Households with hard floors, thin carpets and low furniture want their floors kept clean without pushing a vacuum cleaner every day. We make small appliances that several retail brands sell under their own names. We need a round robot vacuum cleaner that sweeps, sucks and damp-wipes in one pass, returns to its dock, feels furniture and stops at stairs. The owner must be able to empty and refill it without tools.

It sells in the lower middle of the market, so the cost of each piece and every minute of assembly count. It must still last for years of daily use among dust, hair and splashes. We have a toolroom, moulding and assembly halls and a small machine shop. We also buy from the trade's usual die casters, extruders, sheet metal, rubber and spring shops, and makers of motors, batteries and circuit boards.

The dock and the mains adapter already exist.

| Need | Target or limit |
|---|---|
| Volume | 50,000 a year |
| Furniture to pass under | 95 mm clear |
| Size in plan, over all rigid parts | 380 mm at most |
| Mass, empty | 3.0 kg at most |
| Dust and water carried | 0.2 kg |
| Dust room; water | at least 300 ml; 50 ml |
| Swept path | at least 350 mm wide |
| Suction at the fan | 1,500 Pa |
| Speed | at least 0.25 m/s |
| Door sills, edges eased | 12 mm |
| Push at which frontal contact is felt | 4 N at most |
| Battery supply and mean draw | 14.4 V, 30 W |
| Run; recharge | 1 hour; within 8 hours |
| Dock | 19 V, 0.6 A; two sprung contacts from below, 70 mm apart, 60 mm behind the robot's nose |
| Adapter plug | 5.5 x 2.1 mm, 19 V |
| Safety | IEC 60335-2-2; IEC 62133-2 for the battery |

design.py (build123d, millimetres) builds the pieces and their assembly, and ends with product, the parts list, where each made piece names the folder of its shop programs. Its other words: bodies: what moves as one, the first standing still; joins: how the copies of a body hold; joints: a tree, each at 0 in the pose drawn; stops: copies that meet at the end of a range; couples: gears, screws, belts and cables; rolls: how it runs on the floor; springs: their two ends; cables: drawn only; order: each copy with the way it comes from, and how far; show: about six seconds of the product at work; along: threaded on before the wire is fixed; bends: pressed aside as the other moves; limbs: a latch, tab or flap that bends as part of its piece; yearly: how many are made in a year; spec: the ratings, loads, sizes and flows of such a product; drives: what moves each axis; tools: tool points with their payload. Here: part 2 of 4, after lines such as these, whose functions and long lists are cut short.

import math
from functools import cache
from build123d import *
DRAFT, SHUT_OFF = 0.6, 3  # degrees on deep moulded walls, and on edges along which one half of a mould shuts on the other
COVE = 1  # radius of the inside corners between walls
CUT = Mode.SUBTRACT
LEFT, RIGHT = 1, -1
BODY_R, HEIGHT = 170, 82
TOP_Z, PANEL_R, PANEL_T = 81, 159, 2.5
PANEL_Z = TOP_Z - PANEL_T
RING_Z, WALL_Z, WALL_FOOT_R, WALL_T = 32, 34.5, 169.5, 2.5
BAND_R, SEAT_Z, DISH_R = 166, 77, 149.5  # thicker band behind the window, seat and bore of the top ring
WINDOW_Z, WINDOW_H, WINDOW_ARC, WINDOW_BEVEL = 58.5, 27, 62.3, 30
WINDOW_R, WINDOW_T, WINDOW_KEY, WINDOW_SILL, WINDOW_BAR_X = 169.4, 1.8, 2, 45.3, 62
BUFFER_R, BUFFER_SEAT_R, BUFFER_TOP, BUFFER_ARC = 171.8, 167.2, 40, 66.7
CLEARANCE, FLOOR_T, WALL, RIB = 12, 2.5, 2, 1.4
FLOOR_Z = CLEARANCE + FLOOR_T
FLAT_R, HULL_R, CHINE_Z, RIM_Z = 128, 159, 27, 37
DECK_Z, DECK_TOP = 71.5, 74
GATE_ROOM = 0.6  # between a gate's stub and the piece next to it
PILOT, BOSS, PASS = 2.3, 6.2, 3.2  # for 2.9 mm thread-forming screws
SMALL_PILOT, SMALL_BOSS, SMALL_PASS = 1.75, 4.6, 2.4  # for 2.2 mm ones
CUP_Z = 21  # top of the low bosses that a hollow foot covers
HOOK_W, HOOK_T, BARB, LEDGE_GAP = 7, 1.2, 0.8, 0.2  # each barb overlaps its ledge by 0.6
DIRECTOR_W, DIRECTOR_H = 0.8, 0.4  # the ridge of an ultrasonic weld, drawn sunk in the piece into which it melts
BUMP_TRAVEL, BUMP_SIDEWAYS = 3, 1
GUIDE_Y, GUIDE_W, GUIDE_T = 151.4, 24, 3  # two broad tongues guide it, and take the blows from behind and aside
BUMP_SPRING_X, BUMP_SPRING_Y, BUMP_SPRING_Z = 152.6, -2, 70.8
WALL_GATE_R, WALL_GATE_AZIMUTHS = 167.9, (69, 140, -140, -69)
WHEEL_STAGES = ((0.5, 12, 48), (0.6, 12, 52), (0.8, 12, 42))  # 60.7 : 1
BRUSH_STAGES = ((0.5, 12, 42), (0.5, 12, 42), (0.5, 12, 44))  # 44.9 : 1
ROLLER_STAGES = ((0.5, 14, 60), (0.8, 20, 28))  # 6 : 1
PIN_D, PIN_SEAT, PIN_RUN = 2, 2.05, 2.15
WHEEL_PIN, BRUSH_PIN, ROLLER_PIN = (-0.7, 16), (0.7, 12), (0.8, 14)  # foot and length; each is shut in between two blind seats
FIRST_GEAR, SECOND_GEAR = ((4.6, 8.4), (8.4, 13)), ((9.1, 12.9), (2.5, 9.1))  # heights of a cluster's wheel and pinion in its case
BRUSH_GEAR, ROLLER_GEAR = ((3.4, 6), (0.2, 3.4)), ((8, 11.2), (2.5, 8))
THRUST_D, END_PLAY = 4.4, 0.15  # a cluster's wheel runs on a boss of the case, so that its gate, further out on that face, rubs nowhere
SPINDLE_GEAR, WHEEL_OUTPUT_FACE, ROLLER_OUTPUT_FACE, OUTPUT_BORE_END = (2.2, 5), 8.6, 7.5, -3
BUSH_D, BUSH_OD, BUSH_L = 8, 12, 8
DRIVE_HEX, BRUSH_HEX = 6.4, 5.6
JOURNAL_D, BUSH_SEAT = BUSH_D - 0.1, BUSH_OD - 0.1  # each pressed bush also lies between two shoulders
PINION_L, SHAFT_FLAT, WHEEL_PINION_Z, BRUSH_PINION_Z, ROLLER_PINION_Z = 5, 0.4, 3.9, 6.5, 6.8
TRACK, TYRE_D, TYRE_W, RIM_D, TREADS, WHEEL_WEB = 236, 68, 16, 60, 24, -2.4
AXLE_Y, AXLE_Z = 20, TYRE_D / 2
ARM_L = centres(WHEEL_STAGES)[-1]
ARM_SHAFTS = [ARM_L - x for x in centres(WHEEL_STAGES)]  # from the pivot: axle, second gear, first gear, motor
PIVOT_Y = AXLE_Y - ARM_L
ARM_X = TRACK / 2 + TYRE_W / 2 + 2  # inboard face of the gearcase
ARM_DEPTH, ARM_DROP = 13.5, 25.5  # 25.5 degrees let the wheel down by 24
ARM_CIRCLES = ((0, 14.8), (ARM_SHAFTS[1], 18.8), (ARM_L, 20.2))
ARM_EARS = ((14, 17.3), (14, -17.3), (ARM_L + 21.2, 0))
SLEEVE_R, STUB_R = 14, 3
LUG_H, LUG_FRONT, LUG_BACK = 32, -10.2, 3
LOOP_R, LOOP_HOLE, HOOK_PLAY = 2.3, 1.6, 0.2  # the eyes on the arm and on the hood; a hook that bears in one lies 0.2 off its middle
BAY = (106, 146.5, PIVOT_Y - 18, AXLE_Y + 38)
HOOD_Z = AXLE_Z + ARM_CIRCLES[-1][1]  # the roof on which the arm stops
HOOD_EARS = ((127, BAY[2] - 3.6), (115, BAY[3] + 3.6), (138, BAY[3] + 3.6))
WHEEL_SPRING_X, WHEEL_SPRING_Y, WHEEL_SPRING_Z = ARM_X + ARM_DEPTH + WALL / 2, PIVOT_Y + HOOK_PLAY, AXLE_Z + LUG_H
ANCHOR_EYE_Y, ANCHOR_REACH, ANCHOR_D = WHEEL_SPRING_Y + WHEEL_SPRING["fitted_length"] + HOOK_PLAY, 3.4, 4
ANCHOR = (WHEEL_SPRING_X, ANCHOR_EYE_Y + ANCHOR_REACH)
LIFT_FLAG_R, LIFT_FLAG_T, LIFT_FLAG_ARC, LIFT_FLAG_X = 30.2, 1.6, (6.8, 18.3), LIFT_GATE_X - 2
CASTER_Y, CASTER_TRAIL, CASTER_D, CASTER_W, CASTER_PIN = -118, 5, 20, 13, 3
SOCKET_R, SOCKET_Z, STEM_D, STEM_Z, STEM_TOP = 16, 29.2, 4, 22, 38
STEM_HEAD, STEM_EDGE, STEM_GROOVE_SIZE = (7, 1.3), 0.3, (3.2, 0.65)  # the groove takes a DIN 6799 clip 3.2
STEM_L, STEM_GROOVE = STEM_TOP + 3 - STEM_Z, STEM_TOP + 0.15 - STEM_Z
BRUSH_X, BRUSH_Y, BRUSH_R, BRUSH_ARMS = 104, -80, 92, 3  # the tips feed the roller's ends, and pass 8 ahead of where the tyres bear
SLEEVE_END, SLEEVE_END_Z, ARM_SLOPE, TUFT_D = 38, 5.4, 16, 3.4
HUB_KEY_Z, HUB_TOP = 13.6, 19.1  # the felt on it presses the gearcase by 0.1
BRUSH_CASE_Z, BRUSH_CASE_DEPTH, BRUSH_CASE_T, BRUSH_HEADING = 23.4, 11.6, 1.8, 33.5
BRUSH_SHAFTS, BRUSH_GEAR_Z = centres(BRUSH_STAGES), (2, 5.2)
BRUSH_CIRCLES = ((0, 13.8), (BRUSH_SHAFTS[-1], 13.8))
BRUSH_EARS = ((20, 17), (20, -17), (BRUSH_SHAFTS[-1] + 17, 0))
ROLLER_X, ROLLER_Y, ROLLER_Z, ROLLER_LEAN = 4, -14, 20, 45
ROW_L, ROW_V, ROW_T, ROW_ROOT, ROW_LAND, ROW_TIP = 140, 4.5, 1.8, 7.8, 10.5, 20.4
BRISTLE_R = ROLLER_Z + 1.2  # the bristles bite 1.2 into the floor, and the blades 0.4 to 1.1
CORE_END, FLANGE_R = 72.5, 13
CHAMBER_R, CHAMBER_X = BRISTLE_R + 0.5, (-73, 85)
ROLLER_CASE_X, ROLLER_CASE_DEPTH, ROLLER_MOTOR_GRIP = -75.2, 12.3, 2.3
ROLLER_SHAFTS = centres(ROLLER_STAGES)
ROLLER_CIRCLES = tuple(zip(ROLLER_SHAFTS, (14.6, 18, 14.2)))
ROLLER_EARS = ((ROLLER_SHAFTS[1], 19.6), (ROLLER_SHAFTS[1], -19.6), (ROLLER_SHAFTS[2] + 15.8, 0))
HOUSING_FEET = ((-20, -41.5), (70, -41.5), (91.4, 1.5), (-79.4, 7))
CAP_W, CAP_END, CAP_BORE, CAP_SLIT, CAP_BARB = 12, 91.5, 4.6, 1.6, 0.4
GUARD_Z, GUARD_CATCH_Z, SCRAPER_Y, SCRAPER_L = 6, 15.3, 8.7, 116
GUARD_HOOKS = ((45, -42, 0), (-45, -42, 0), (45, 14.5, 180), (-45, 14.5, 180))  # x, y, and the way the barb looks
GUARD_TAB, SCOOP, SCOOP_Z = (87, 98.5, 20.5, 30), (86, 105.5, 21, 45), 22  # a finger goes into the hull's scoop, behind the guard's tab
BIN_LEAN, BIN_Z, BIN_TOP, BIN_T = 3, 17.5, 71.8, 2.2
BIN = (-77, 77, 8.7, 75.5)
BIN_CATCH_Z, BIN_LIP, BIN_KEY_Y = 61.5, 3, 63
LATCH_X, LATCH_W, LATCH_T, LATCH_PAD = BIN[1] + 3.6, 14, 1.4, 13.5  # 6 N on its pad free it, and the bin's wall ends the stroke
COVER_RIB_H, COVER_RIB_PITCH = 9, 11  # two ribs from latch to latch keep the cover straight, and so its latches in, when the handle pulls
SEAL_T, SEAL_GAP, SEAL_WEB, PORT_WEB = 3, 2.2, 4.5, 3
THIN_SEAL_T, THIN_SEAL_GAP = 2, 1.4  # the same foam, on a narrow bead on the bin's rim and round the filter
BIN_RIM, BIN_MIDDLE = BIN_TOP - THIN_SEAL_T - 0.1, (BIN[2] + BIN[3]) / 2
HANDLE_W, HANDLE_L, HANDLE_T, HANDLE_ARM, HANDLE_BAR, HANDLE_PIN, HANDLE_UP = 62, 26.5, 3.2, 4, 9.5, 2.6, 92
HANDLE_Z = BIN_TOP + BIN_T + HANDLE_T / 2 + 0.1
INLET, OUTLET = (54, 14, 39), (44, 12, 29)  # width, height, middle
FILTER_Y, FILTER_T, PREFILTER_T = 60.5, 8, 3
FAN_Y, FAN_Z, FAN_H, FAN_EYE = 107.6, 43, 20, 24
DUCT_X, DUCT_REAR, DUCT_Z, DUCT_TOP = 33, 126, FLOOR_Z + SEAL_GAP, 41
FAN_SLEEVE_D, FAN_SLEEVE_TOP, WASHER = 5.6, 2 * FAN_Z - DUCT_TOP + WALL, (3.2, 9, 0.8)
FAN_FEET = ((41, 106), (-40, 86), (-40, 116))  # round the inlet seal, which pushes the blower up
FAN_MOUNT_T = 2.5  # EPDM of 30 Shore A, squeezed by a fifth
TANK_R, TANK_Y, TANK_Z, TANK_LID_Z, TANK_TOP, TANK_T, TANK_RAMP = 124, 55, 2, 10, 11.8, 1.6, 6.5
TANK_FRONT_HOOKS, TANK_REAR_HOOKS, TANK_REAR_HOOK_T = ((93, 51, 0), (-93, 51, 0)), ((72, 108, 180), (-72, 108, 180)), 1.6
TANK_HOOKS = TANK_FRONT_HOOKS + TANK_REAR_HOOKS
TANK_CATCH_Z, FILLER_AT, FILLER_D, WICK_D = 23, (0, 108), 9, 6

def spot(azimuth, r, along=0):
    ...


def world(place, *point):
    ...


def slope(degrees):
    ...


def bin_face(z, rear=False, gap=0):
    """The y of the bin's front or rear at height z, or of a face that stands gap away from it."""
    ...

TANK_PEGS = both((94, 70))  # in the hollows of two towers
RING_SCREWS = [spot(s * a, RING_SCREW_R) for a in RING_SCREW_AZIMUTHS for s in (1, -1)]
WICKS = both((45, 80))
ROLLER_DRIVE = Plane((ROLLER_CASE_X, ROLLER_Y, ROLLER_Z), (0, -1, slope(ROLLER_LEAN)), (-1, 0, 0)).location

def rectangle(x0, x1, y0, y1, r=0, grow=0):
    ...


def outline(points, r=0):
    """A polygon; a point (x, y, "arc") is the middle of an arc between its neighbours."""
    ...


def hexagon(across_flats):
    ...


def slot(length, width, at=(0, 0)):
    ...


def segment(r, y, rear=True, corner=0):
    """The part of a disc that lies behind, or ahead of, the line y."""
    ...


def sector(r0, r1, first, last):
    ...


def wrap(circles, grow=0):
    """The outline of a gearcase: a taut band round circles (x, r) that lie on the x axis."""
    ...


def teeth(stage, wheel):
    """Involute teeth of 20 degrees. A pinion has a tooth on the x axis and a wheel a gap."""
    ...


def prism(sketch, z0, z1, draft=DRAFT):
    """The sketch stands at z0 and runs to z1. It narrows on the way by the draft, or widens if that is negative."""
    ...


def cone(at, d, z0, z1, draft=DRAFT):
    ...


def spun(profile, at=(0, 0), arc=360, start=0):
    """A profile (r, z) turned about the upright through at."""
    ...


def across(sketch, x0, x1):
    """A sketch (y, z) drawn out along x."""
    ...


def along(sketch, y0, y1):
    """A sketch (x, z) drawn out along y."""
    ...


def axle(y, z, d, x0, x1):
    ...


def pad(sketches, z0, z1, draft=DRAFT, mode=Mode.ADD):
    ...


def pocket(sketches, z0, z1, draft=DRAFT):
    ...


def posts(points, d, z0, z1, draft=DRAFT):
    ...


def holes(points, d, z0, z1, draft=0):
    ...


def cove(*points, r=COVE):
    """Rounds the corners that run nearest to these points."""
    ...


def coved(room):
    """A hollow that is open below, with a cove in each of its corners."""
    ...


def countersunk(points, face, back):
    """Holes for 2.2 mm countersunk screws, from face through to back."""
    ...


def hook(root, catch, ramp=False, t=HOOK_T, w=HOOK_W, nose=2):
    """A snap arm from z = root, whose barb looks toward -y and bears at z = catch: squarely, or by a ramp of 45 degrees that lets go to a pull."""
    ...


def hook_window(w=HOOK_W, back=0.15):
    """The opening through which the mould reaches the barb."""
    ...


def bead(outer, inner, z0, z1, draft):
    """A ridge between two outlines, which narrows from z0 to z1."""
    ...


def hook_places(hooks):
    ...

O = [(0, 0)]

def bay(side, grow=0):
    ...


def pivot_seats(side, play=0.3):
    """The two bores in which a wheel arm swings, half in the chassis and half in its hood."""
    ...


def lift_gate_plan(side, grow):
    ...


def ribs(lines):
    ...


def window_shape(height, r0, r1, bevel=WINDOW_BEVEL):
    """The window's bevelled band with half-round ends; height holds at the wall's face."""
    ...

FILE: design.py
def make_window():
    with BuildPart() as window:
        add(window_shape(WINDOW_H - 0.2, WINDOW_R - WINDOW_T, WINDOW_R))
        pad(sector(WINDOW_R - WINDOW_T, WINDOW_R - 0.1, -WINDOW_KEY, WINDOW_KEY), WINDOW_SILL, WINDOW_SILL + 2, 0)  # a square key centres it
    return window.part


def make_top_ring():
    slide = DECK_TOP + 0.1
    with BuildPart() as ring:
        add(spun([(DISH_R, slide), (162, slide), (166.9, SEAT_Z), (168.3, SEAT_Z), (168.3, SEAT_Z + 1.4), (168, TOP_Z - 0.3), (167.1, TOP_Z - 0.3),
                  (163.2, 77.4, "arc"), (157.5, slide + 2.1), (DISH_R, slide + 2.1)], start=45))
        pocket([rectangle(s * (BODY_R - 1.5 - GATE_ROOM), s * BODY_R, -20, 20) for s in (1, -1)], SEAT_Z, TOP_Z, -DRAFT)  # flats for its two gates
        # guide tongues and the fingers that the springs push
        pad([slot(GUIDE_W, GUIDE_T, (0, s * GUIDE_Y)) for s in (1, -1)], slide, DECK_Z - 0.5)
        pad([rectangle(s * BUMP_SPRING_X - 2, s * BUMP_SPRING_X + 2, BUMP_SPRING_Y - 2.2, BUMP_SPRING_Y + 0.03) for s in (1, -1)], slide, BUMP_SPRING_Z - 2.35)
    return ring.part


def make_lower_ring():
    bore = HULL_R + BUMP_TRAVEL + 0.4
    with BuildPart() as ring:
        add(spun([(bore, RING_Z), (WALL_FOOT_R - 0.8, RING_Z), (WALL_FOOT_R - 0.23, RING_Z + 0.23, "arc"), (WALL_FOOT_R, RING_Z + 0.8),
                  (WALL_FOOT_R, WALL_Z - 0.3), (WALL_FOOT_R - 0.3, WALL_Z), (bore, WALL_Z)], start=90))
        # lips that centre it in the wall, the groove for the buffer's tongue
        pad([sector(165.9, 167.05, *sorted((s * a, s * (a + 9)))) for a in (73, 112, 152) for s in (1, -1)], WALL_Z, WALL_Z + 1.5, 0)
        pocket(sector(BUFFER_SEAT_R - 0.05, BUFFER_SEAT_R + 1.15, -BUFFER_ARC, BUFFER_ARC), WALL_Z + 1, WALL_Z - 1.1, 0)
        pocket([sector(WALL_GATE_R - 1.9, WALL_GATE_R + 1.1, a - 1, a + 1) for a in WALL_GATE_AZIMUTHS], WALL_Z, WALL_Z - GATE_ROOM, 0)  # under the wall's gates
        countersunk(RING_SCREWS, RING_Z, WALL_Z)
    return ring.part


def make_buffer():
    r, top = BUFFER_SEAT_R, BUFFER_TOP
    with BuildPart() as buffer:
        add(spun([(r, WALL_Z), (BUFFER_R - 0.6, WALL_Z), (BUFFER_R, WALL_Z + 0.8), (BUFFER_R - 0.1, top - 1.6), (BUFFER_R - 0.57, top - 0.47, "arc"), (BUFFER_R - 1.7, top), (r + 0.06, top)],
                 arc=2 * BUFFER_ARC + 2, start=-91 - BUFFER_ARC))
        pad(sector(r - 5, BUFFER_R + 5, -BUFFER_ARC, BUFFER_ARC), WALL_Z, top + 1, 8, Mode.INTERSECT)
        pad(sector(r, r + 1.1, 0.5 - BUFFER_ARC, BUFFER_ARC - 0.5), WALL_Z, WALL_Z - 1, 0)  # tongue
    return buffer.part


# ======================================================================== gearing. z runs along the shafts.

def toothed(stage, wheel, z0, z1):
    pad(teeth(stage, wheel), z0, z1, 0)


def thin_web(stage, hub_d, z0, z1, depth):
    """Cores a wheel from both faces, between its hub and its rim."""
    hub, rim = hub_d / 2, stage[0] * (stage[2] / 2 - 1.55) - 1.5
    add([spun([(hub, z), (rim, z), (rim - 0.2, z + d), (hub + 0.2, z + d)]) for z, d in ((z0, depth), (z1, -depth))], mode=CUT)
    cove(*[(0, r, z) for r in (hub + 0.2, rim - 0.2) for z in (z0 + depth, z1 - depth)], r=min(COVE, 0.8 * depth))


def cluster_hub(second):
    """The diameter that stays solid round a cluster's pinion."""
    return second[0] * (second[1] + 2.6) + 1


def shaft_flat(d, start):
    """What is ground off a motor's shaft, from z = start to its end."""
    return prism(rectangle(d / 2 - SHAFT_FLAT, d, -d, d), start, start + 2 * PINION_L, 0)


def pinion(stage, shaft):
    """Pressed onto the shaft's flat, which drives it."""
    with BuildPart() as gear:
        toothed(stage, False, 0, PINION_L)
        add(cone((0, 0), shaft - 0.06, 0, PINION_L, 0) - shaft_flat(shaft, 0), mode=CUT)
        holes(O, shaft + 0.5, 0, 0.3, 45)
    return gear.part


def make_motor_pinion():
    return pinion(WHEEL_STAGES[0], 2)


def make_roller_pinion():
    return pinion(ROLLER_STAGES[0], 2.3)


def cluster(first, second, wheel, small, hub):
    """The wheel of one stage and the pinion of the next, each between two heights, on one hub."""
    with BuildPart() as gear:
        toothed(first, True, *wheel)
        thin_web(first, cluster_hub(second), *wheel, (wheel[1] - wheel[0] - 1.8) / 2)
        toothed(second, False, *small)
        posts(O, THRUST_D, *hub, 0)
        holes(O, PIN_RUN, *hub)
    return gear.part


def make_wheel_first_gear():
    return cluster(*WHEEL_STAGES[:2], *FIRST_GEAR, (FIRST_GEAR[0][0], ARM_DEPTH - END_PLAY))


def make_wheel_second_gear():
    return cluster(*WHEEL_STAGES[1:], *SECOND_GEAR, (WALL + END_PLAY, SECOND_GEAR[0][1]))


def make_brush_gear():
    return cluster(*BRUSH_STAGES[:2], *BRUSH_GEAR, (0, BRUSH_GEAR[0][1]))


def make_roller_gear():
    with BuildPart() as gear:
        add(cluster(*ROLLER_STAGES, *ROLLER_GEAR, (WALL + END_PLAY, ROLLER_GEAR[0][1])))
        add(spun([(2.8, 2), (5.8, 2), (5.6, 8.4), (3, 8.4)]), mode=CUT)
    return gear.part


def output_gear(stage, face, top, end):
    """A wheel on a hollow shaft: a journal for the bush, a hexagon beyond it, and a pivot in the cover."""
    with BuildPart() as gear:
        toothed(stage, True, WALL + 0.5, face)
        thin_web(stage, 10, WALL + 0.5, face, (face - WALL - 2.5) / 2)
        posts(O, 10, WALL + 0.5, WALL + 0.15, 0)
        posts(O, JOURNAL_D, WALL + 0.5, WALL - BUSH_L - 0.3)
        pad(hexagon(DRIVE_HEX), WALL - BUSH_L - 0.3, end)
        posts(O, 6.6, face, top - 0.15)
        posts(O, 5, top - 0.5, top + WALL, 0)
        holes(O, 2.9, top + WALL, OUTPUT_BORE_END, DRAFT)
        holes(O, PILOT, end, OUTPUT_BORE_END + 1, DRAFT)
    return gear.part


def make_wheel_output_gear():
    return output_gear(WHEEL_STAGES[2], WHEEL_OUTPUT_FACE, ARM_DEPTH, -12.4)


def make_roller_output_gear():
    return output_gear(ROLLER_STAGES[1], ROLLER_OUTPUT_FACE, ROLLER_CASE_DEPTH, -12)


def make_brush_spindle():
    with BuildPart() as gear:
        toothed(BRUSH_STAGES[2], True, *SPINDLE_GEAR)
        thin_web(BRUSH_STAGES[2], 9, *SPINDLE_GEAR, 0.5)
        posts(O, 9, SPINDLE_GEAR[0], BRUSH_CASE_T + 0.15, 0)
        posts(O, 7, SPINDLE_GEAR[0], -3.9)
        pad(hexagon(BRUSH_HEX), -3.9, -8.4)
        posts(O, 5, SPINDLE_GEAR[1], BRUSH_CASE_DEPTH - 0.15)
        cove((0, 2.5, SPINDLE_GEAR[1]), r=0.8)
        posts(O, 3.8, BRUSH_CASE_DEPTH - 0.5, BRUSH_CASE_DEPTH + BRUSH_CASE_T, 0)
        for end in (-8.4, BRUSH_CASE_DEPTH + BRUSH_CASE_T):
            holes(O, SMALL_PILOT, end, SPINDLE_GEAR[1], DRAFT)
    return gear.part


def case_room(circles, depth, t):
    """Hollows a gearcase, with a rebate for its cover's lip."""
    pocket(wrap(circles, -t), depth, t, 1)
    cove((t - circles[0][1], 0, t), r=t / 2)
    pocket(wrap(circles, -1), depth, depth - 1.2, 2)


def cover_plate(circles, depth, t, ears, ear_d):
    pad(wrap(circles, -1.1), depth, depth - 1, 0)
    pocket(wrap(circles, -WALL), depth, depth - 1, 0)
    pad(wrap(circles), depth, depth + t, 0)
    posts(ears, ear_d, depth, depth + t, 0)


def bush_boss(x, root):
    posts([(x, 0)], BUSH_OD + 4, 0.5, WALL - BUSH_L)
    cove((x, BUSH_OD / 2 + 2, 0), r=root)
    holes([(x, 0)], BUSH_SEAT, WALL - BUSH_L, WALL)


def motor_seat(x, boss, pitch, screw, z0, z1):
    holes([(x, 0)], boss + 0.1, z0, z1)
    holes([(x, pitch / 2), (x, -pitch / 2)], screw + 0.25, z0, z1)


def make_wheel_case():
    """Gearcase and suspension arm in one. It swings about the motor, on the sleeve round its can."""
    pins, wall = [(x, 0) for x in ARM_SHAFTS[1:3]], BAY[0] + WALL - ARM_X
    with BuildPart() as case:
        pad(wrap(ARM_CIRCLES), ARM_DEPTH, 0, 1)
        posts(ARM_EARS, 5.4, ARM_DEPTH, ARM_DEPTH - 9.6)
        case_room(ARM_CIRCLES, ARM_DEPTH, WALL)
        posts(O, 2 * (SLEEVE_R - wall * slope(1)), 0, wall - 4, 1)
        pad([Rot(0, 0, a) * rectangle(13, 16.3, -0.9, 0.9) for a in (50, -50)], 0, wall + 0.3)  # end stops against the bay's wall
        holes(O, 24.6, 0, wall - 5, -0.8)
        cove((0, 12.3, 0), r=0.8)  # inside the rounded edge of the motor's can
        motor_seat(0, 6.4, 17, 3, -1, WALL + 1)
        bush_boss(ARM_L, COVE)
        posts(pins, 5, 0, -1.5, 0)
        posts(pins[1:], THRUST_D + 0.6, FIRST_GEAR[0][0] - END_PLAY, WALL, -DRAFT)
        holes(pins, PIN_SEAT, WHEEL_PIN[0], FIRST_GEAR[0][0])
        holes(ARM_EARS, SMALL_PILOT, ARM_DEPTH, ARM_DEPTH - 8.3, DRAFT)
    return case.part


def make_wheel_cover_left():
    top, pins = ARM_DEPTH + WALL, [(x, 0) for x in ARM_SHAFTS[1:3]]
    flag = sector(LIFT_FLAG_R - LIFT_FLAG_T / 2, LIFT_FLAG_R + LIFT_FLAG_T / 2, *(180 + a for a in LIFT_FLAG_ARC))
    lug = outline([(LUG_FRONT, 6), (LUG_BACK, 6), (LUG_BACK, LUG_H - 4.6), (0, LUG_H - 3.6), (0, LUG_H - LOOP_R), (LOOP_R, LUG_H, "arc"), (0, LUG_H + LOOP_R),
                   (LUG_FRONT + LOOP_R, LUG_H + LOOP_R), (LUG_FRONT, LUG_H)])
    with BuildPart() as cover:
        cover_plate(ARM_CIRCLES, ARM_DEPTH, WALL, ARM_EARS, 5.8)
        pad(lug, ARM_DEPTH, top, 0)
        holes([(0, LUG_H)], LOOP_HOLE, ARM_DEPTH, top)  # for the spring's hook
        pad(flag, ARM_DEPTH, LIFT_FLAG_X - ARM_X)
        posts(O, 9, top, top + 0.7, 0)
        posts(O, 2 * STUB_R, top + 0.7, top + 3.6, 0)
        posts(O, 5.4, ARM_DEPTH, WHEEL_PINION_Z + PINION_L + 1)  # keeps the pinion on its shaft
        holes(O, 2.6, top + 3.6, ARM_DEPTH - 2, DRAFT)
        holes([(ARM_L, 0)], 5.2, ARM_DEPTH, top)
        posts(pins, 5, top, top + 0.6, 0)
        posts(pins[:1], THRUST_D, ARM_DEPTH, SECOND_GEAR[0][1] + END_PLAY, 0)
        holes(pins, PIN_SEAT, SECOND_GEAR[0][1], sum(WHEEL_PIN) + 0.05)
        countersunk(ARM_EARS, top, ARM_DEPTH)
    return cover.part


def make_wheel_cover_right():
    with BuildPart() as cover:
        add(make_wheel_cover_left().mirror(Plane.XZ))
    return cover.part


def anchor_eye(side):
    r, neck = LOOP_R, ANCHOR_REACH - 1.5
    return Pos(side * WHEEL_SPRING_X, ANCHOR_EYE_Y) * outline([(r, 0), (1.2, neck), (-1.2, neck), (-r, 0), (0, -r, "arc")])


def anchor_window(side):
    """The way by which the mould reaches under the eye."""
    steel = prism(anchor_eye(side), WHEEL_SPRING_Z - 1, HOOD_Z + WALL, -SHUT_OFF)
    foot = Pos(0, 0, -HOOD_Z - WALL) * steel.faces().sort_by(Axis.Z)[0]
    return steel + prism(foot, HOOD_Z + WALL, AXLE_Z - 1, -DRAFT)


def make_wheel_hood_left():
    """Closes the wheel bay against dust, caps the arm's pivots, stops the arm both ways, anchors its spring and holds the wheel-drop gate."""
    top, drop = HOOD_Z + WALL, math.radians(ARM_DROP)
    stop = PIVOT_Y + (LUG_BACK + (top - AXLE_Z) * math.sin(drop)) / math.cos(drop)
    arch = lambda r, grow: axle(AXLE_Y, AXLE_Z, 2 * r, 100, 140) & prism(rectangle(BAY[0], ARM_X + 2, *BAY[2:], 0, grow), AXLE_Z, DECK_Z)
    vault = arch(TYRE_D / 2 + 1.5, -WALL).solid()
    with BuildPart() as hood:
        pad(bay(LEFT), AXLE_Z, top)
        add(arch(TYRE_D / 2 + 3.4, 0))
        pad([rectangle(x - 3.8, x + 3.8, y - 4, y + 4, 2.5) for x, y in HOOD_EARS], AXLE_Z, AXLE_Z + 2.4, 0)
        cove((ARM_X + 2, AXLE_Y, top))
        pocket(bay(LEFT, -WALL), AXLE_Z, HOOD_Z)
        cove((BAY[1] - WALL, AXLE_Y, HOOD_Z), r=0.8)  # it ends beside the place where the arm stops
        add(vault.fillet(COVE, vault.edges().filter_by(GeomType.ELLIPSE)), mode=CUT)
        add(pivot_seats(LEFT), mode=CUT)
        # the lug's slot, the way in for its flag, and the gate's seat
        front = PIVOT_Y + LUG_FRONT - 0.6
        pocket([rectangle(WHEEL_SPRING_X - WALL / 2 - 0.6, WHEEL_SPRING_X + WALL / 2 + 0.5, front, stop), rectangle(LIFT_FLAG_X - 0.6, WHEEL_SPRING_X, front, PIVOT_Y - 1.8)], top + 1, HOOD_Z - 1, 0)
        pad(lift_gate_plan(LEFT, 1.3), top, top + 2.8, 0)
        pocket(lift_gate_plan(LEFT, 0.1), top, top + 2.8, 0)
        # the spring's post: the deck holds its top and a rib its foot
        posts([ANCHOR], ANCHOR_D, WHEEL_SPRING_Z + 1, HOOD_Z, -DRAFT)
        posts([ANCHOR], ANCHOR_D, WHEEL_SPRING_Z + 1, DECK_TOP - 0.4)
        pad(Pos(*ANCHOR) * rectangle(-14, 0, -0.7, 0.7), top + 4.8, top - 1, -DRAFT)
        add(anchor_window(LEFT), mode=CUT)
        pad(anchor_eye(LEFT), WHEEL_SPRING_Z - 1, WHEEL_SPRING_Z + 1, 0)
        holes([(WHEEL_SPRING_X, ANCHOR_EYE_Y)], LOOP_HOLE, WHEEL_SPRING_Z - 1, WHEEL_SPRING_Z + 1)
        holes(HOOD_EARS, PASS, AXLE_Z, AXLE_Z + 3)
    return hood.part


def make_wheel_hood_right():
    with BuildPart() as hood:
        add(make_wheel_hood_left().mirror(Plane.YZ))
    return hood.part


def make_wheel():
    """z = 0 is the middle of the tread; the hub looks toward the gearcase."""
    r, w, web = RIM_D / 2, TYRE_W / 2, WHEEL_WEB
    with BuildPart() as wheel:
        add(spun([(0, web), (r - 2, web), (r - 1.8, w), (r - 0.2, w), (r, 1), (r + 1, 1), (r + 1, -1), (r, -1), (r - 0.2, -w), (r - 1.9, -w), (r - 2, web - WALL), (0, web - WALL)]))
        posts(O, 11.5, web, 3.6)
        cove((0, r - 2, web), (0, r - 2, web - WALL), (0, 5.75, web))
        pad([Rot(0, 0, 60 * k) * rectangle(5, r - 1.2, -0.7, 0.7) for k in range(6)], web, 2.5)
        pocket(hexagon(DRIVE_HEX + 0.08), 3.7, web)
        holes(O, PASS, web - WALL, web)
    return wheel.part


def make_tyre():
    r, w = RIM_D / 2, TYRE_W / 2
    with BuildPart() as tyre:
        add(spun([(r - 0.2, w), (r, 1), (r + 1, 1), (r + 1, -1), (r, -1), (r - 0.2, -w), (AXLE_Z - 1, -w), (AXLE_Z - 0.1, 1 - w), (AXLE_Z, -1), (AXLE_Z, 1), (AXLE_Z - 0.1, w - 1), (AXLE_Z - 1, w)]))
        for way in (1, -1):  # two staggered rows of blocks
            pocket([Rot(0, 0, 360 * (k + 0.5 + way / 4) / TREADS) * rectangle(AXLE_Z - 2, AXLE_Z + 2, -1.4, 1.4) for k in range(TREADS)], way * (w + 0.1), way, 2)
    return tyre.part


def make_brush_case():
    depth, t = BRUSH_CASE_DEPTH, BRUSH_CASE_T
    with BuildPart() as case:
        pad(wrap(BRUSH_CIRCLES), depth, 0, 1)
        posts(BRUSH_EARS, 8, depth, depth - WALL, 0)
        case_room(BRUSH_CIRCLES, depth, t)
        posts(O, 11.7, 0, -2.9, 0)
        posts([(BRUSH_SHAFTS[2], 0)], 4.4, 5.05, t, -DRAFT)  # carries the upper gear
        posts([(BRUSH_SHAFTS[3], 0)], 2.6, BRUSH_PINION_Z - 0.5, t, -DRAFT)  # keeps the pinion on its shaft
        holes(O, 7.2, t, -3, DRAFT)
        holes([(x, 0) for x in BRUSH_SHAFTS[1:3]], PIN_SEAT, BRUSH_PIN[0], 6)
        holes(BRUSH_EARS, SMALL_PASS, depth - 3, depth)
    return case.part


def make_brush_cover():
    depth, t = BRUSH_CASE_DEPTH, BRUSH_CASE_T
    with BuildPart() as cover:
        cover_plate(BRUSH_CIRCLES, depth, t, BRUSH_EARS, 8)
        holes([(BRUSH_SHAFTS[2], 0)], 2 * THRUST_D + 1, depth, depth + 0.3)  # room for the upper gear's gate
        for x, z in zip(BRUSH_SHAFTS[1:3], BRUSH_GEAR_Z):  # bosses keep the gears down
            posts([(x, 0)], THRUST_D, z + BRUSH_GEAR[0][1] + END_PLAY, depth + 0.3, -DRAFT)
        holes(O, 4, depth, depth + t)
        holes([(x, 0) for x in BRUSH_SHAFTS[1:3]], PIN_SEAT, 8, sum(BRUSH_PIN) + 0.05)
        motor_seat(BRUSH_SHAFTS[3], 6, 17, 2, depth, depth + t)
        holes(BRUSH_EARS, SMALL_PASS, depth, depth + t)
    return cover.part


def make_roller_case():
    depth = ROLLER_CASE_DEPTH
    with BuildPart() as case:
        pad(wrap(ROLLER_CIRCLES), depth, 0, 1)
        for ear in ROLLER_EARS[:2]:  # their feet meet the housing's drafted end
            posts([ear], 6.6, depth, ROLLER_CASE_X - (CHAMBER_X[0] - WALL) - (world(ROLLER_DRIVE, *ear)[2] - FLOOR_Z) * slope(DRAFT))
        posts(ROLLER_EARS[2:], 6.6, depth, depth - 9.8)
        case_room(ROLLER_CIRCLES, depth, WALL)
        bush_boss(0, COVE / 2)  # a larger root would meet the housing's notch
        posts([(ROLLER_SHAFTS[2], y) for y in (8, -8)], 5.4, WALL, ROLLER_MOTOR_GRIP, 0)  # the motor takes 3 mm of screw at most
        motor_seat(ROLLER_SHAFTS[2], 10, 16, 2.5, -1, WALL + 1)
        holes([(ROLLER_SHAFTS[1], 0)], PIN_SEAT, ROLLER_PIN[0], WALL + 1)
        holes(ROLLER_EARS[:2], PASS + 0.2, depth, -1, DRAFT)
        holes(ROLLER_EARS[2:], PILOT, depth, depth - 8.3, DRAFT)
    return case.part


def make_roller_cover():
    depth = ROLLER_CASE_DEPTH
    with BuildPart() as cover:
        cover_plate(ROLLER_CIRCLES, depth, WALL, ROLLER_EARS, 6.6)
        holes(O, 5.2, depth, depth + WALL)
        posts([(ROLLER_SHAFTS[1], 0)], 5, depth + WALL, depth + WALL + 1.5, 0)
        posts([(ROLLER_SHAFTS[1], 0)], THRUST_D, depth, ROLLER_GEAR[0][1] + END_PLAY, 0)
        holes([(ROLLER_SHAFTS[1], 0)], PIN_SEAT, ROLLER_GEAR[0][1], sum(ROLLER_PIN) + 0.05)
        holes(ROLLER_EARS, PASS, depth - 1, depth + WALL)
    return cover.part

# ======================================================================== brushes and caster

def brush_arm_z(r):
    return SLEEVE_END_Z + (SLEEVE_END - r) * slope(ARM_SLOPE)


def brush_rod(d0, d1, r0, r1):
    """A round length of a brush arm, between two distances from the hub's axis."""
    a, b = Vector(r0, 0, brush_arm_z(r0)), Vector(r1, 0, brush_arm_z(r1))
    plane = Plane(a, (0, 1, 0), b - a)
    return Solid.make_cylinder(d0 / 2, (b - a).length, plane) if d0 == d1 else Solid.make_cone(d0 / 2, d1 / 2, (b - a).length, plane)


ARM_TURNS = [Rot(0, 0, 360 * k / BRUSH_ARMS) for k in range(BRUSH_ARMS)]


def hub_outside():
    with BuildPart() as hub:
        add(spun([(0, 11), (4.9, 11), (5, HUB_KEY_Z), (5, HUB_KEY_Z + 1.6), (4.95, HUB_TOP), (0, HUB_TOP)], start=60))
        pad([turn * rectangle(-7.4, -4, -2, 2) for turn in ARM_TURNS], HUB_KEY_Z, HUB_KEY_Z + 1.6, 0)  # keys for the arms
    return hub.part


def make_brush_hub():
    """z = 0 is the floor."""
    with BuildPart() as hub:
        add(hub_outside())
        holes(O, 5.4, 11, 13)
        pocket(hexagon(BRUSH_HEX + 0.1), HUB_TOP + 0.1, 15)
        holes(O, SMALL_PASS, 12, 16)
    return hub.part


def make_brush_arms():
    """Three soft sleeves on a ring, moulded round the hub and the tufts' roots."""
    sleeve = brush_rod(4.8, 5.6, 7.5, SLEEVE_END + 2) & spun([(0, 0), (SLEEVE_END - 0.3, 0), (SLEEVE_END, SLEEVE_END_Z), (SLEEVE_END - 0.3, 10), (10, 20), (0, 20)], start=60)
    with BuildPart() as arms:
        add(spun([(4, 11), (6.4, 11), (8.5, 11.8, "arc"), (9.4, 13.6), (8.2, HUB_TOP), (4, HUB_TOP)], start=60))
        add([turn * sleeve for turn in ARM_TURNS])
        add([hub_outside(), *[turn * brush_rod(TUFT_D, TUFT_D, 15, SLEEVE_END + 3) for turn in ARM_TURNS]], mode=CUT)
    return arms.part


def make_tuft():
    """A bundle of nylon bristles, which flattens on the floor and fans out."""
    stations = ((SLEEVE_END + 0.6, 5.23, 1.55, 1.6), (47, 3.4, 2.1, 1.9), (59, 2.4, 3, 2), (76, 2.2, 4.9, 2.1), (BRUSH_R, 2.3, 7.4, 2.2))  # r, z, half width, half height
    with BuildPart() as tuft:
        for r, z, wide, high in stations:
            with BuildSketch(Plane.YZ.offset(r)):
                with Locations((0, z)):
                    Ellipse(wide, high)
        loft()
        add(brush_rod(TUFT_D, TUFT_D, 15, SLEEVE_END + 1.6))
        partings = [outline([(start, y * (0.42 + (start - 59) / 66)), (BRUSH_R + 1, y - 0.35), (BRUSH_R + 1, y + 0.35)])
                    for y, start in ((-5.6, 62), (-3.7, 72), (-1.9, 64), (0.1, 75), (1.9, 67), (3.8, 73), (5.6, 60))]
        pocket(partings, -1, 8, 0)
        add([along(outline([(start, z), (BRUSH_R + 1, z - 0.2), (BRUSH_R + 1, z + 0.2)]), -10, 10) for z, start in ((1.6, 77), (3, 74))], mode=CUT)
    return tuft.part


def chevron(thickness, length=ROW_L):
    h, t = length / 2, thickness / 2
    return outline([(-h, -ROW_V - t), (0, ROW_V - t), (h, -ROW_V - t), (h, -ROW_V + t), (0, ROW_V + t), (-h, -ROW_V + t)])


ROW_TURNS = [Rot(90 * k, 0, 0) for k in range(4)]


def roller_bore():
    """What the long core forms: the hollow, and the seat of the idle end's bush."""
    seat = CORE_END - BUSH_L
    return Rot(0, 90, 0) * spun([(0, 6 - CORE_END), (4.4, 6 - CORE_END), (5.75, seat), (BUSH_SEAT / 2, seat), (BUSH_SEAT / 2, CORE_END + 1), (0, CORE_END + 1)])


def roller_socket():
    return Rot(0, 90, 0) * prism(hexagon(DRIVE_HEX + 0.2), -CORE_END - 1, 6.5 - CORE_END)


def roller_land():
    h, v, e = ROW_L / 2 + 1.2, ROW_V + 2.2, 0.8
    return outline([(-h, -v), (-h / 3, -e), (h / 3, -e), (h, -v), (h, e), (0.66 * h, e), (0, v), (-0.66 * h, e), (-h, e)])


def make_roller_core():
    """A tube along x with four V-shaped grooves, and a flange against hair at each end."""
    r = FLANGE_R
    with BuildPart() as core:
        add(Rot(0, 90, 0) * spun([(0, -CORE_END), (r, -CORE_END), (r, 1.6 - CORE_END), (7.5, 2.4 - CORE_END), (7.5, CORE_END - 2.4), (r, CORE_END - 1.6), (r, CORE_END), (0, CORE_END)], start=40))
        add([turn * prism(roller_land(), ROW_LAND, 2, -1) for turn in ROW_TURNS])
        add([turn * prism(chevron(ROW_T), ROW_LAND + 1, ROW_ROOT, 0) for turn in ROW_TURNS], mode=CUT)
        add([roller_bore(), roller_socket()], mode=CUT)
    return core.part


def make_roller_blade():
    with BuildPart() as blade:
        pad(chevron(ROW_T + 0.25), ROW_ROOT, ROW_TIP, 0)  # squeezed into its groove
    return blade.part


def make_bristle_row():
    """Trimmed round, so that it presses on the floor along its whole length."""
    with BuildPart() as row:
        pad(chevron(ROW_T - 0.06), ROW_ROOT, BRISTLE_R + 0.1, 0)
        add(axle(0, 0, 2 * BRISTLE_R, -ROW_L, ROW_L), mode=Mode.INTERSECT)
        add([along(outline([(x - 1, ROW_LAND + 0.5), (x + 1, ROW_LAND + 0.5), (x + 0.2, BRISTLE_R + 0.2), (x - 0.2, BRISTLE_R + 0.2)]), -8, 8)
             for x in range(5 - ROW_L // 2, ROW_L // 2, 5)], mode=CUT)
    return row.part


def make_roller_cap():
    """z runs outward from the roller's end: a split journal that snaps through the bush, a disc against hair, a square block in the housing."""
    end, r, catch = CAP_END - ROLLER_X - CORE_END, JOURNAL_D / 2, -BUSH_L - 0.3
    tip, crest = catch - 2.5, BUSH_D / 2 + CAP_BARB
    with BuildPart() as cap:
        posts(O, 22, 0.3, 2.3, 0)
        add(spun([(0, 0.3), (r, 0.3), (r, catch - 1.4), (r - 0.4, tip), (0, tip)], start=90))
        add(spun([(3, catch), (crest, catch), (crest, catch - 0.5), (r - 0.4, tip), (3, tip)], start=90) & prism(rectangle(-5, 5, -2, 2), 0, tip, 0))
        pad(rectangle(-CAP_W / 2, CAP_W / 2, -CAP_W / 2, CAP_W / 2, 1.5), 2.3, end)
        pocket(rectangle(-4, 4, -4, 4, 1), end, 2.3)
        holes(O, CAP_BORE, tip, 0.3, DRAFT)
        pocket(rectangle(-CAP_SLIT / 2, CAP_SLIT / 2, -5, 5), tip, -1)
    return cap.part


def chamber(grow):
    """The roller's vault, the throat that rises from it and the idle end's pocket, grown from their inside."""
    r, (x0, x1), rear = CHAMBER_R + grow, CHAMBER_X, lambda z: bin_face(z, gap=SEAL_GAP + WALL - grow)
    foot = FLOOR_Z - (WALL - grow) / 2
    vault = outline([(ROLLER_Y - r - 0.1, foot), (ROLLER_Y - r, ROLLER_Z + 0.4), (ROLLER_Y, ROLLER_Z + r, "arc"), (ROLLER_Y + r, ROLLER_Z + 0.4), (ROLLER_Y + r + 0.1, foot)])
    throat = outline([(ROLLER_Y - 4, foot), (ROLLER_Y - 4, ROLLER_Z + r - 1), (ROLLER_Y + 14, 50 + grow), (rear(50 + grow), 50 + grow), (rear(foot), foot)])
    plan = lambda a, b, y0=-60, y1=30: prism(rectangle(a - grow, b + grow, y0, y1), foot, 60)
    half = CAP_W / 2 + 0.2 + grow
    return [across(vault, -90, 100) & plan(x0, x1), across(throat, -50, 50) & plan(-32, 32),
            prism(rectangle(x1 - 5, CAP_END + 6 + grow, ROLLER_Y - half, ROLLER_Y + half), foot, ROLLER_Z + CAP_W / 2 + grow)]


def port(size, y0, y1):
    width, height, z = size
    return along(rectangle(-width / 2, width / 2, z - height / 2, z + height / 2, 3), y0, y1)


def hollow_feet(points, top, outside=10.2, foot=FLOOR_Z):
    posts(points, outside, top + WALL, foot, -DRAFT)
    holes(points, outside - 3.6, top, FLOOR_Z - 1, -DRAFT)
    holes(points, PASS, top, top + WALL)


def drive_notch():
    """An arch round the gearbox's bush, with leaning sides."""
    r, drop = BUSH_OD / 2 + 2.1, FLOOR_Z - 1 - ROLLER_Z
    y, z = spot(90 + SHUT_OFF, r)
    foot = y + (z - drop) * slope(SHUT_OFF)
    return across(Pos(ROLLER_Y, ROLLER_Z) * outline([(-foot, drop), (-y, z), (0, r, "arc"), (y, z), (foot, drop)]), CHAMBER_X[0] - 4, CHAMBER_X[0] + 1)


def drive_pilots(x0):
    return [axle(*world(ROLLER_DRIVE, *ear)[1:], PILOT, x0, CHAMBER_X[0] + 6.5) for ear in ROLLER_EARS[:2]]


def make_roller_housing():
    end = CHAMBER_X[0] - WALL
    with BuildPart() as housing:
        add(chamber(WALL))
        for _, y, z in (world(ROLLER_DRIVE, *ear) for ear in ROLLER_EARS[:2]):  # lugs for the gearbox's screws
            lug = outline([(y - 3.4, FLOOR_Z), (y - 3.1, z + 0.1), (y, z + 3.1, "arc"), (y + 3.1, z + 0.1), (y + 5, FLOOR_Z if z > 30 else z), *[(y + 5.1, FLOOR_Z)] * (z < 30)])
            add(across(lug, end - 1, end + 12) & prism(rectangle(end, end + 10.5, -60, 30), FLOOR_Z, 60))
        hollow_feet(HOUSING_FEET, CUP_Z)
        add([*map(coved, chamber(0)), drive_notch(), port(INLET, 3, 12), *drive_pilots(end - 1)], mode=CUT)
    return housing.part


GUARD_OUTLINE = [(-82, 23), (-82, -37), (-58, -51), (62, -51), (101, -30), (101, 23)]


def make_guard():
    """A ramped frame under the roller, which pulls off by its tab. It holds the end cap up, and in against the drive."""
    floor, hooks = GUARD_Z + WALL, hook_places(GUARD_HOOKS)
    with BuildSketch() as inside:
        add(outline(GUARD_OUTLINE))
        offset(amount=-2.8, kind=Kind.INTERSECTION)
    with BuildPart() as guard:
        pad(outline(GUARD_OUTLINE), CLEARANCE, GUARD_Z, 45)
        pocket(inside.sketch, CLEARANCE, floor, 45)
        fillet(guard.edges().filter_by_position(Axis.Z, floor, floor), COVE)
        pad(rectangle(ROLLER_CASE_X + 0.6, 110, -60, 30), CLEARANCE, GUARD_Z - 1, 2, Mode.INTERSECT)
        pocket(rectangle(ROLLER_X - ROW_L / 2 - 3.5, ROLLER_X + ROW_L / 2 + 6, ROLLER_Y - 18, ROLLER_Y + 18, 2), floor + 1, GUARD_Z - 1, 0)
        pad(rectangle(*GUARD_TAB, 2), CLEARANCE, CLEARANCE - WALL, 0)
        pad([rectangle(x - 0.8, x + 0.8, ROLLER_Y - 5, ROLLER_Y + 5) for x in (CAP_END - 5.5, CAP_END - 1.5)], ROLLER_Z - CAP_W / 2, floor, -DRAFT)
        pad(rectangle(CAP_END + 0.25, CAP_END + 2.2, ROLLER_Y - 5, ROLLER_Y + 5), ROLLER_Z + 1, floor, -DRAFT)
        pocket(rectangle(-SCRAPER_L / 2, SCRAPER_L / 2, SCRAPER_Y - 0.7, SCRAPER_Y + 0.7), floor + 1, GUARD_Z - 1, 0)
        pocket([p * hook_window() for p in hooks], floor + 1, GUARD_Z - 1, 0)
        add([p * hook(floor, GUARD_CATCH_Z, ramp=True) for p in hooks])
    return guard.part


def make_scraper():
    """z = 0 is the guard's floor."""
    half = SCRAPER_L / 2
    with BuildPart() as scraper:
        pad(rectangle(-half - 1, half + 1, -2, 2), 0, 1.6, 0)
        pad(rectangle(-half, half, -0.85, 0.85), 0, -WALL, 0)  # squeezed by 0.3 in its slot
        pad(rectangle(-half, half, -0.85, 0.85), -WALL, -GUARD_Z - WALL, 3)  # its lip reaches the floor
    return scraper.part


def fork_seat(x1):
    """The pin's seat: open below through a throat, and slit upward so that the front jaw springs."""
    r, throat, top = CASTER_PIN / 2 + 0.1, CASTER_PIN / 2 - 0.3, STEM_Z - CASTER_D / 2 - 1
    on = lambda u, side: (u, side * math.sqrt(r * r - u * u))
    section = outline([(-r - 0.4, -4), (r + 0.4, -4), (throat, -1.8), on(throat, -1), (r, 0, "arc"), on(-0.5, 1), (-0.5, top), (-r, top), (-r, 0), (*on(-1.5, -1), "arc"), on(-throat, -1), (-throat, -1.8)])
    return across(Pos(CASTER_TRAIL, CASTER_D / 2) * section, -10, x1)


def make_caster_fork():
    """z = 0 is the floor; the roller trails toward +y. It pulls out downward with its pin, to be freed of hair."""
    cheek = Pos(CASTER_TRAIL, CASTER_D / 2) * outline([(-4, 13), (-3.7, -2.6), (-2.9, -3.8), (2.9, -3.8), (4.4, -1), (5, 13)])
    with BuildPart() as fork:
        posts(O, 2 * SOCKET_R - 2, STEM_Z, STEM_Z + WALL, 10)
        posts(O, 8.4, STEM_Z + WALL, SOCKET_Z)
        add([across(cheek, -12, 12) & prism(rectangle(s * (CASTER_W / 2 + 0.2), s * (CASTER_W / 2 + 2.7), -20, 20), STEM_Z, 0) for s in (1, -1)])
        holes(O, STEM_D - 0.06, STEM_Z, SOCKET_Z)
        add(fork_seat(10), mode=CUT)
    return fork.part


def make_caster_roller():
    r, w, bore = CASTER_D / 2, CASTER_W / 2, CASTER_PIN / 2 - 0.04
    half = [(bore, w), (3.1, w), (3.3, 1), (r - 3.1, 1), (r - 2.9, w - 0.4), (r - 1.7, w - 0.4)]
    with BuildPart() as roller:
        add(spun([*[(x, -z) for x, z in half], (r, 0, "arc"), *reversed(half)]))
    return roller.part


def make_caster_stem():
    with BuildPart() as stem:
        posts(O, STEM_HEAD[0], 0, -STEM_HEAD[1], 0)
        posts(O, STEM_D, 0, STEM_L, 0)
        chamfer(stem.edges().group_by(Axis.Z)[-1] + stem.edges().group_by(Axis.Z)[0], STEM_EDGE)
        add(ring(STEM_GROOVE_SIZE[0], 2 * STEM_D, STEM_GROOVE_SIZE[1]).moved(Pos(0, 0, STEM_GROOVE)), mode=CUT)
    return stem.part


# ======================================================================== air path

def bin_body(inset, z):
    return prism(rectangle(*BIN, 6 - inset, -inset), BIN_TOP, z, BIN_LEAN)


def bin_shell(floor):
    with BuildPart() as shell:
        add(bin_body(0, BIN_Z) - bin_body(BIN_T, floor))
        cove((0, bin_face(floor, gap=-BIN_T), floor), r=0.9)
        cove((0, bin_face(BIN_Z), BIN_Z), r=2.5)
    return shell.part


def make_bin():
    floor, rear = BIN_Z + BIN_T, FILTER_Y + FILTER_T + 0.1
    with BuildPart() as tub:
        # guides for the filters
        pad([rectangle(s * (BIN[1] - 8), s * (BIN[1] + 2), FILTER_Y - PREFILTER_T - 2.5, FILTER_Y - PREFILTER_T) for s in (1, -1)], floor - 0.5, BIN_TOP - 4)
        for x, top in ((62, BIN_TOP - 4), (30, floor + 5)):  # the inner ones are low, and let the air across to the outlet
            pad([rectangle(s * x - 1.25, s * x + 1.25, rear, BIN[3] + 2) for s in (1, -1)], floor - 0.5, top)
        add(bin_body(BIN_T / 2, BIN_Z), mode=Mode.INTERSECT)
        # a bridge for each of the cover's latches, and the key that lets the bin into its well one way only
        pad([rectangle(s * (BIN[1] - 1.5), s * (LATCH_X + 1.9), BIN_MIDDLE - LATCH_W / 2 - 2, BIN_MIDDLE + LATCH_W / 2 + 2) for s in (1, -1)], BIN_RIM, BIN_CATCH_Z)
        pocket([p * rectangle(-LATCH_W / 2 - 0.4, LATCH_W / 2 + 0.4, -LEDGE_GAP, 6) for p in bin_latches()], BIN_CATCH_Z, BIN_TOP)
        pad(rectangle(BIN[1] - 1.9, LATCH_X + 1.9, BIN_KEY_Y - 0.9, BIN_KEY_Y + 0.9), BIN_RIM, 45)
        add(bin_shell(floor))
        pocket(rectangle(*BIN, 0, 3), BIN_RIM, BIN_TOP + 1, 0)
        add(bead(rectangle(*BIN, 5.4, -0.6), rectangle(*BIN, 4.2, -1.8), BIN_RIM, BIN_TOP - THIN_SEAL_GAP, 15))
        add([port(INLET, 5, 14), port(OUTLET, rear + 1, 78)], mode=CUT)
    return tub.part


def bin_latches():
    return hook_places([(s * LATCH_X, BIN_MIDDLE, 90 * s) for s in (1, -1)])


def handle_bore(side, end):
    return axle(BIN_MIDDLE, HANDLE_Z, HANDLE_PIN + 0.2, *sorted((side * HANDLE_W / 2, side * end)))


def make_bin_cover():
    """It lifts off to empty the bin, when a thumb presses the latch at each end."""
    top, middle, lip, half = BIN_TOP + BIN_T, BIN_MIDDLE, BIN_TOP - BIN_LIP, HANDLE_W / 2
    well, root = (-14, 14, middle - HANDLE_L + 4, middle + 1), LATCH_X - (BIN_TOP - BIN_CATCH_Z) * slope(DRAFT)
    lug = [(half + 0.3, -3.2), (half + 3.3, -3.2), (half + 3.3, 3.4), (half - HANDLE_ARM, 3.4), (half - HANDLE_ARM, HANDLE_T / 2 + 0.1), (half + 0.3, HANDLE_T / 2 + 0.1)]
    with BuildPart() as cover:
        pad(rectangle(*BIN, 4, -BIN_T - 0.1), BIN_TOP, lip, BIN_LEAN + 2)
        pocket(rectangle(*BIN, 2.6, -BIN_T - 1.5), BIN_TOP, lip, 0)
        pad([rectangle(*BIN, 6), rectangle(-root, root, middle - LATCH_W / 2, middle + LATCH_W / 2)], BIN_TOP, top, 0)
        pad(rectangle(BIN[0] + 3, BIN[1] - 3, FILTER_Y + 1, FILTER_Y + 2.3), BIN_TOP, lip, 0)  # presses on the filter's edge
        add([p * hook(BIN_TOP, BIN_CATCH_Z, t=LATCH_T, w=LATCH_W, nose=LATCH_PAD) for p in bin_latches()])
        # a well that lets a fingertip under the handle, and the handle's lugs, which stop it upright
        pad(rectangle(*well, 5.6, 1.6), BIN_TOP, top - 8.6, 3)
        pocket(rectangle(*well, 4), top, top - 7, 3)
        cove((0, well[3], top - 7), (0, well[3] + 1.6, BIN_TOP))
        cove((0, well[3] + 1.6, top - 8.6), r=COVE + 1.6)
        pad([outline([(s * x, middle + y) for x, y in lug[::s]]) for s in (1, -1)], top, PANEL_Z - 0.3)
        add([handle_bore(s, half + 4) for s in (1, -1)], mode=CUT)
        # the ribs end in the lip, and the front one passes under the well
        end, hollow = BIN[1] - BIN_T - WALL + 0.3, prism(rectangle(*well, 4.3, 0.3), top, top - 7.3, 3)
        lines = [(-end, end, y, y) for y in (middle - COVER_RIB_PITCH / 2, middle + COVER_RIB_PITCH / 2)]
        add([prism(rib, BIN_TOP, BIN_TOP - COVER_RIB_H) - hollow for rib in ribs(lines)])
    return cover.part


def make_bin_handle():
    """A folding bail about x, whose arms spring its pins into the cover's lugs."""
    half, r = HANDLE_W / 2, HANDLE_T / 2
    with BuildPart() as handle:
        pad(rectangle(-half, half, -HANDLE_L, 10, 5), -r, r, 0)
        pocket(rectangle(HANDLE_ARM - half, half - HANDLE_ARM, HANDLE_BAR - HANDLE_L, 20, 3), -r, r, 0)
        add(across(slot(HANDLE_L + r, HANDLE_T, ((r - HANDLE_L) / 2, 0)), -half, half), mode=Mode.INTERSECT)
        add([axle(0, 0, HANDLE_PIN, s * half - 2.4, s * half + 2.4) for s in (1, -1)])
    return handle.part


def filter_outline(grow=0):
    """The bin's cross-section under the cover's lip, (x, z) from its floor."""
    high = BIN_TOP - BIN_LIP - BIN_Z - BIN_T
    wide = lambda z: BIN[1] - BIN_T - (BIN_TOP - BIN_Z - BIN_T - z) * slope(BIN_LEAN) + grow
    return [(-wide(0), -grow), (wide(0), -grow), (wide(high), high + grow), (-wide(high), high + grow)]


def make_filter():
    (_, _), (half, z0), (_, z1), _ = filter_outline(-THIN_SEAL_GAP - 3)
    pleats = 28
    with BuildPart() as cassette:
        add(along(outline(filter_outline(-THIN_SEAL_GAP)), 0, FILTER_T))
        add(along(rectangle(-half, half, z0, z1), 0, FILTER_T), mode=CUT)
        zigzag = [(half * (k / pleats - 1), 0.6 + (FILTER_T - 2) * (k % 2)) for k in range(2 * pleats + 1)]
        pad(outline([*zigzag, *[(x, y + 0.9) for x, y in reversed(zigzag)]]), z0, z1, 0)
    return cassette.part


def make_filter_edge():
    with BuildPart() as edge:
        add(along(outline(filter_outline(THIN_SEAL_T - THIN_SEAL_GAP), 1.5), 0, FILTER_T))
        add(along(outline(filter_outline(-THIN_SEAL_GAP)), 0, FILTER_T), mode=CUT)
    return edge.part


def duct_corners(grow):
    x, front, rear = DUCT_X + grow, bin_face(DUCT_Z, True, SEAL_GAP) - grow, DUCT_REAR + grow
    return [(*p, 4 + grow) for p in ((-x, front), (x, front), (x, 108), (20 + grow / 2, rear), (-20 - grow / 2, rear), (-x, 108))]


def make_fan_duct():
    """A hood on a foam seal. The screws clamp it through three sleeves, round which the blower floats between rubber rings."""
    front = bin_face(DUCT_Z, True, SEAL_GAP)
    plan = lambda grow: outline([p[:2] for p in duct_corners(grow)], 4 + grow)
    with BuildPart() as duct:
        pad([rectangle(x, math.copysign(22, x), y - 1, y + 1) for x, y in FAN_FEET], DUCT_Z, DUCT_TOP)
        pad(plan(0), DUCT_Z, DUCT_TOP, BIN_LEAN)
        pocket(plan(-WALL), DUCT_Z, DUCT_TOP - WALL, BIN_LEAN)
        cove((0, front + WALL + 1, DUCT_TOP - WALL), r=0.8)
        hollow_feet(FAN_FEET, DUCT_TOP - WALL, 10.6, DUCT_Z)
        posts(FAN_FEET, FAN_SLEEVE_D, FAN_SLEEVE_TOP, DUCT_TOP, -DRAFT)
        holes(FAN_FEET, PASS, DUCT_TOP - WALL / 2, FAN_SLEEVE_TOP, -DRAFT)
        holes([(0, FAN_Y)], FAN_EYE, DUCT_TOP - WALL, DUCT_TOP)
        add(port(OUTLET, front - 1, front + 5), mode=CUT)
    return duct.part


# Flat pieces, cut on a steel-rule die: (thickness, outline, hole); an outline is a diameter or (x, y, corner radius) points.
def corners(width, height, r, grow=0):
    return [(sx * (width / 2 + grow), sy * (height / 2 + grow), r) for sx, sy in ((-1, -1), (1, -1), (1, 1), (-1, 1))]


FLAP_H = INLET[1] + 12
DIE_CUT = {
    "inlet seal": (SEAL_T, corners(*INLET[:2], 4, PORT_WEB), corners(*INLET[:2], 3)),
    "outlet seal": (SEAL_T, corners(*OUTLET[:2], 4, PORT_WEB), corners(*OUTLET[:2], 3)),
    "blower seal": (SEAL_T, FAN_EYE + 2 * SEAL_WEB, FAN_EYE),
    "duct seal": (SEAL_T, duct_corners(1), duct_corners(-WALL - 1)),
    "bin seal": (THIN_SEAL_T, corners(2 * BIN[1], BIN[3] - BIN[2], 6.7, 0.7), corners(2 * BIN[1], BIN[3] - BIN[2], 4, -BIN_T - 0.1)),
    "blower mount": (FAN_MOUNT_T, FAN_SLEEVE_D + 6.4, FAN_SLEEVE_D + 0.2),
    "brush felt": (1.5, 14, 7.2),
    "battery pad": (2, corners(60, 28, 2), None),
    "prefilter": (PREFILTER_T, [(x, y, 1) for x, y in filter_outline(0.6)], None),  # oversize, so that it stays in when the bin is tipped
    "bin flap": (0.5, corners(INLET[0] + 6, FLAP_H, 2), None),
}


def die_cut(name):
    thickness, *shapes = DIE_CUT[name]
    with BuildPart() as piece:
        for shape, mode in zip(shapes, (Mode.ADD, CUT)):
            if isinstance(shape, list):
                pad(outline([p[:2] for p in shape], shape[0][2]), 0, thickness, 0, mode)
            elif shape:
                add(cone((0, 0), shape, 0, thickness, 0), mode=mode)
    return piece.part


def make_inlet_seal():
    return die_cut("inlet seal")


def make_outlet_seal():
    return die_cut("outlet seal")


def make_blower_seal():
    return die_cut("blower seal")


def make_duct_seal():
    return die_cut("duct seal")


def make_bin_seal():
    return die_cut("bin seal")


def make_blower_mount():
    return die_cut("blower mount")


def make_brush_felt():
    return die_cut("brush felt")


def make_battery_pad():
    return die_cut("battery pad")


def make_prefilter():
    return die_cut("prefilter")


def make_bin_flap():
    return die_cut("bin flap")


# ======================================================================== mop, supply, boards

def tank_plan(inset=0):
    return segment(TANK_R - inset, TANK_Y + inset, corner=6 - inset)


def tank_ramp(wall):
    """What the tank's front loses to a ramp of 45 degrees, by which it rides over sills."""
    foot = TANK_Y + TANK_RAMP + wall * math.sqrt(2)
    return across(outline([(foot + 1, TANK_Z - 1), (foot - 12, TANK_Z + 12), (foot - 12, TANK_Z - 1)]), -TANK_R, TANK_R)


def make_tank():
    floor = TANK_Z + TANK_T
    with BuildPart() as tank:
        add(prism(tank_plan(), TANK_LID_Z, TANK_Z, 2) - tank_ramp(0))
        add(prism(tank_plan(WALL), TANK_LID_Z, floor, 2) - tank_ramp(TANK_T), mode=CUT)
        cove((0, TANK_R - WALL, floor), (0, TANK_Y + TANK_RAMP, floor), r=TANK_T / 2)
        add(bead(*(tank_plan((WALL + s * DIRECTOR_W) / 2) for s in (-1, 1)), TANK_LID_Z, TANK_LID_Z + DIRECTOR_H, 42))
        pad([rectangle(x - 0.6, x + 0.6, TANK_Y + 10, TANK_Y + 36) for x in (-66, -22, 22, 66)], floor, TANK_LID_Z)  # baffles, which also carry the lid
        posts(WICKS, WICK_D + 2.6, floor, floor + 1.3, 0)
        holes(WICKS, WICK_D - 0.6, TANK_Z, floor + 1.3)
        pocket([rectangle(x - WICK_D, x + WICK_D, y - 0.8, y + 0.8) for x, y in WICKS], floor + 2, floor, 0)  # the last of the water gets in here
    return tank.part


def make_tank_lid():
    hooks = hook_places(TANK_HOOKS)
    with BuildPart() as lid:
        pad(tank_plan(WALL + 0.15), TANK_LID_Z, TANK_LID_Z - 1.2, 3)
        pocket(tank_plan(WALL + 1.35), TANK_LID_Z, TANK_LID_Z - 1.2, 0)
        pad([tank_plan(), *[p * rectangle(-7.5, 7.5, -3.6, 15, 2) for p in hooks]], TANK_LID_Z, TANK_TOP, 0)
        pad(Pos(*FILLER_AT) * slot(FILLER_D + 17, FILLER_D + 7, (5, 0)), TANK_LID_Z, TANK_LID_Z - 1.2, 0)
        pocket(Pos(*FILLER_AT) * slot(FILLER_D + 14.4, FILLER_D + 4.4, (5, 0)), TANK_TOP - 1, TANK_TOP, 0)  # for the plug's tab and a fingernail
        holes([FILLER_AT], FILLER_D, TANK_LID_Z - 2, TANK_TOP)
        pocket([p * hook_window() for p in hooks], TANK_TOP + 1, TANK_LID_Z - 1, 0)
        # Square hooks hold the front, which comes free once the rear is pulled off its ramps. Two pegs take the drag.
        add([p * hook(TANK_TOP, TANK_CATCH_Z) for p in hook_places(TANK_FRONT_HOOKS)])
        add([p * hook(TANK_TOP, TANK_CATCH_Z, ramp=True, t=TANK_REAR_HOOK_T) for p in hook_places(TANK_REAR_HOOKS)])
        posts(TANK_PEGS, 7.4, TANK_TOP, TANK_TOP + 2.8, 3)
        holes(TANK_PEGS, 4.4, TANK_TOP, TANK_TOP + 2.8, -3)
    return lid.part


def make_tank_plug():
    """z = 0 is its top. The pinhole lets air in as the water drips out."""
    r = FILLER_D / 2 + 0.25
    with BuildPart() as plug:
        add(spun([(0.65, 0), (r + 1.7, 0), (r + 1.7, -1), (r, -1), (r, -3.4), (r - 0.6, -4.4), (r - 1.6, -4.4), (r - 1.8, -1.2), (0.65, -1.2)]))
        pad(rectangle(2, 12, -3, 3, 2), 0, -1, 0)  # pull tab
    return plug.part
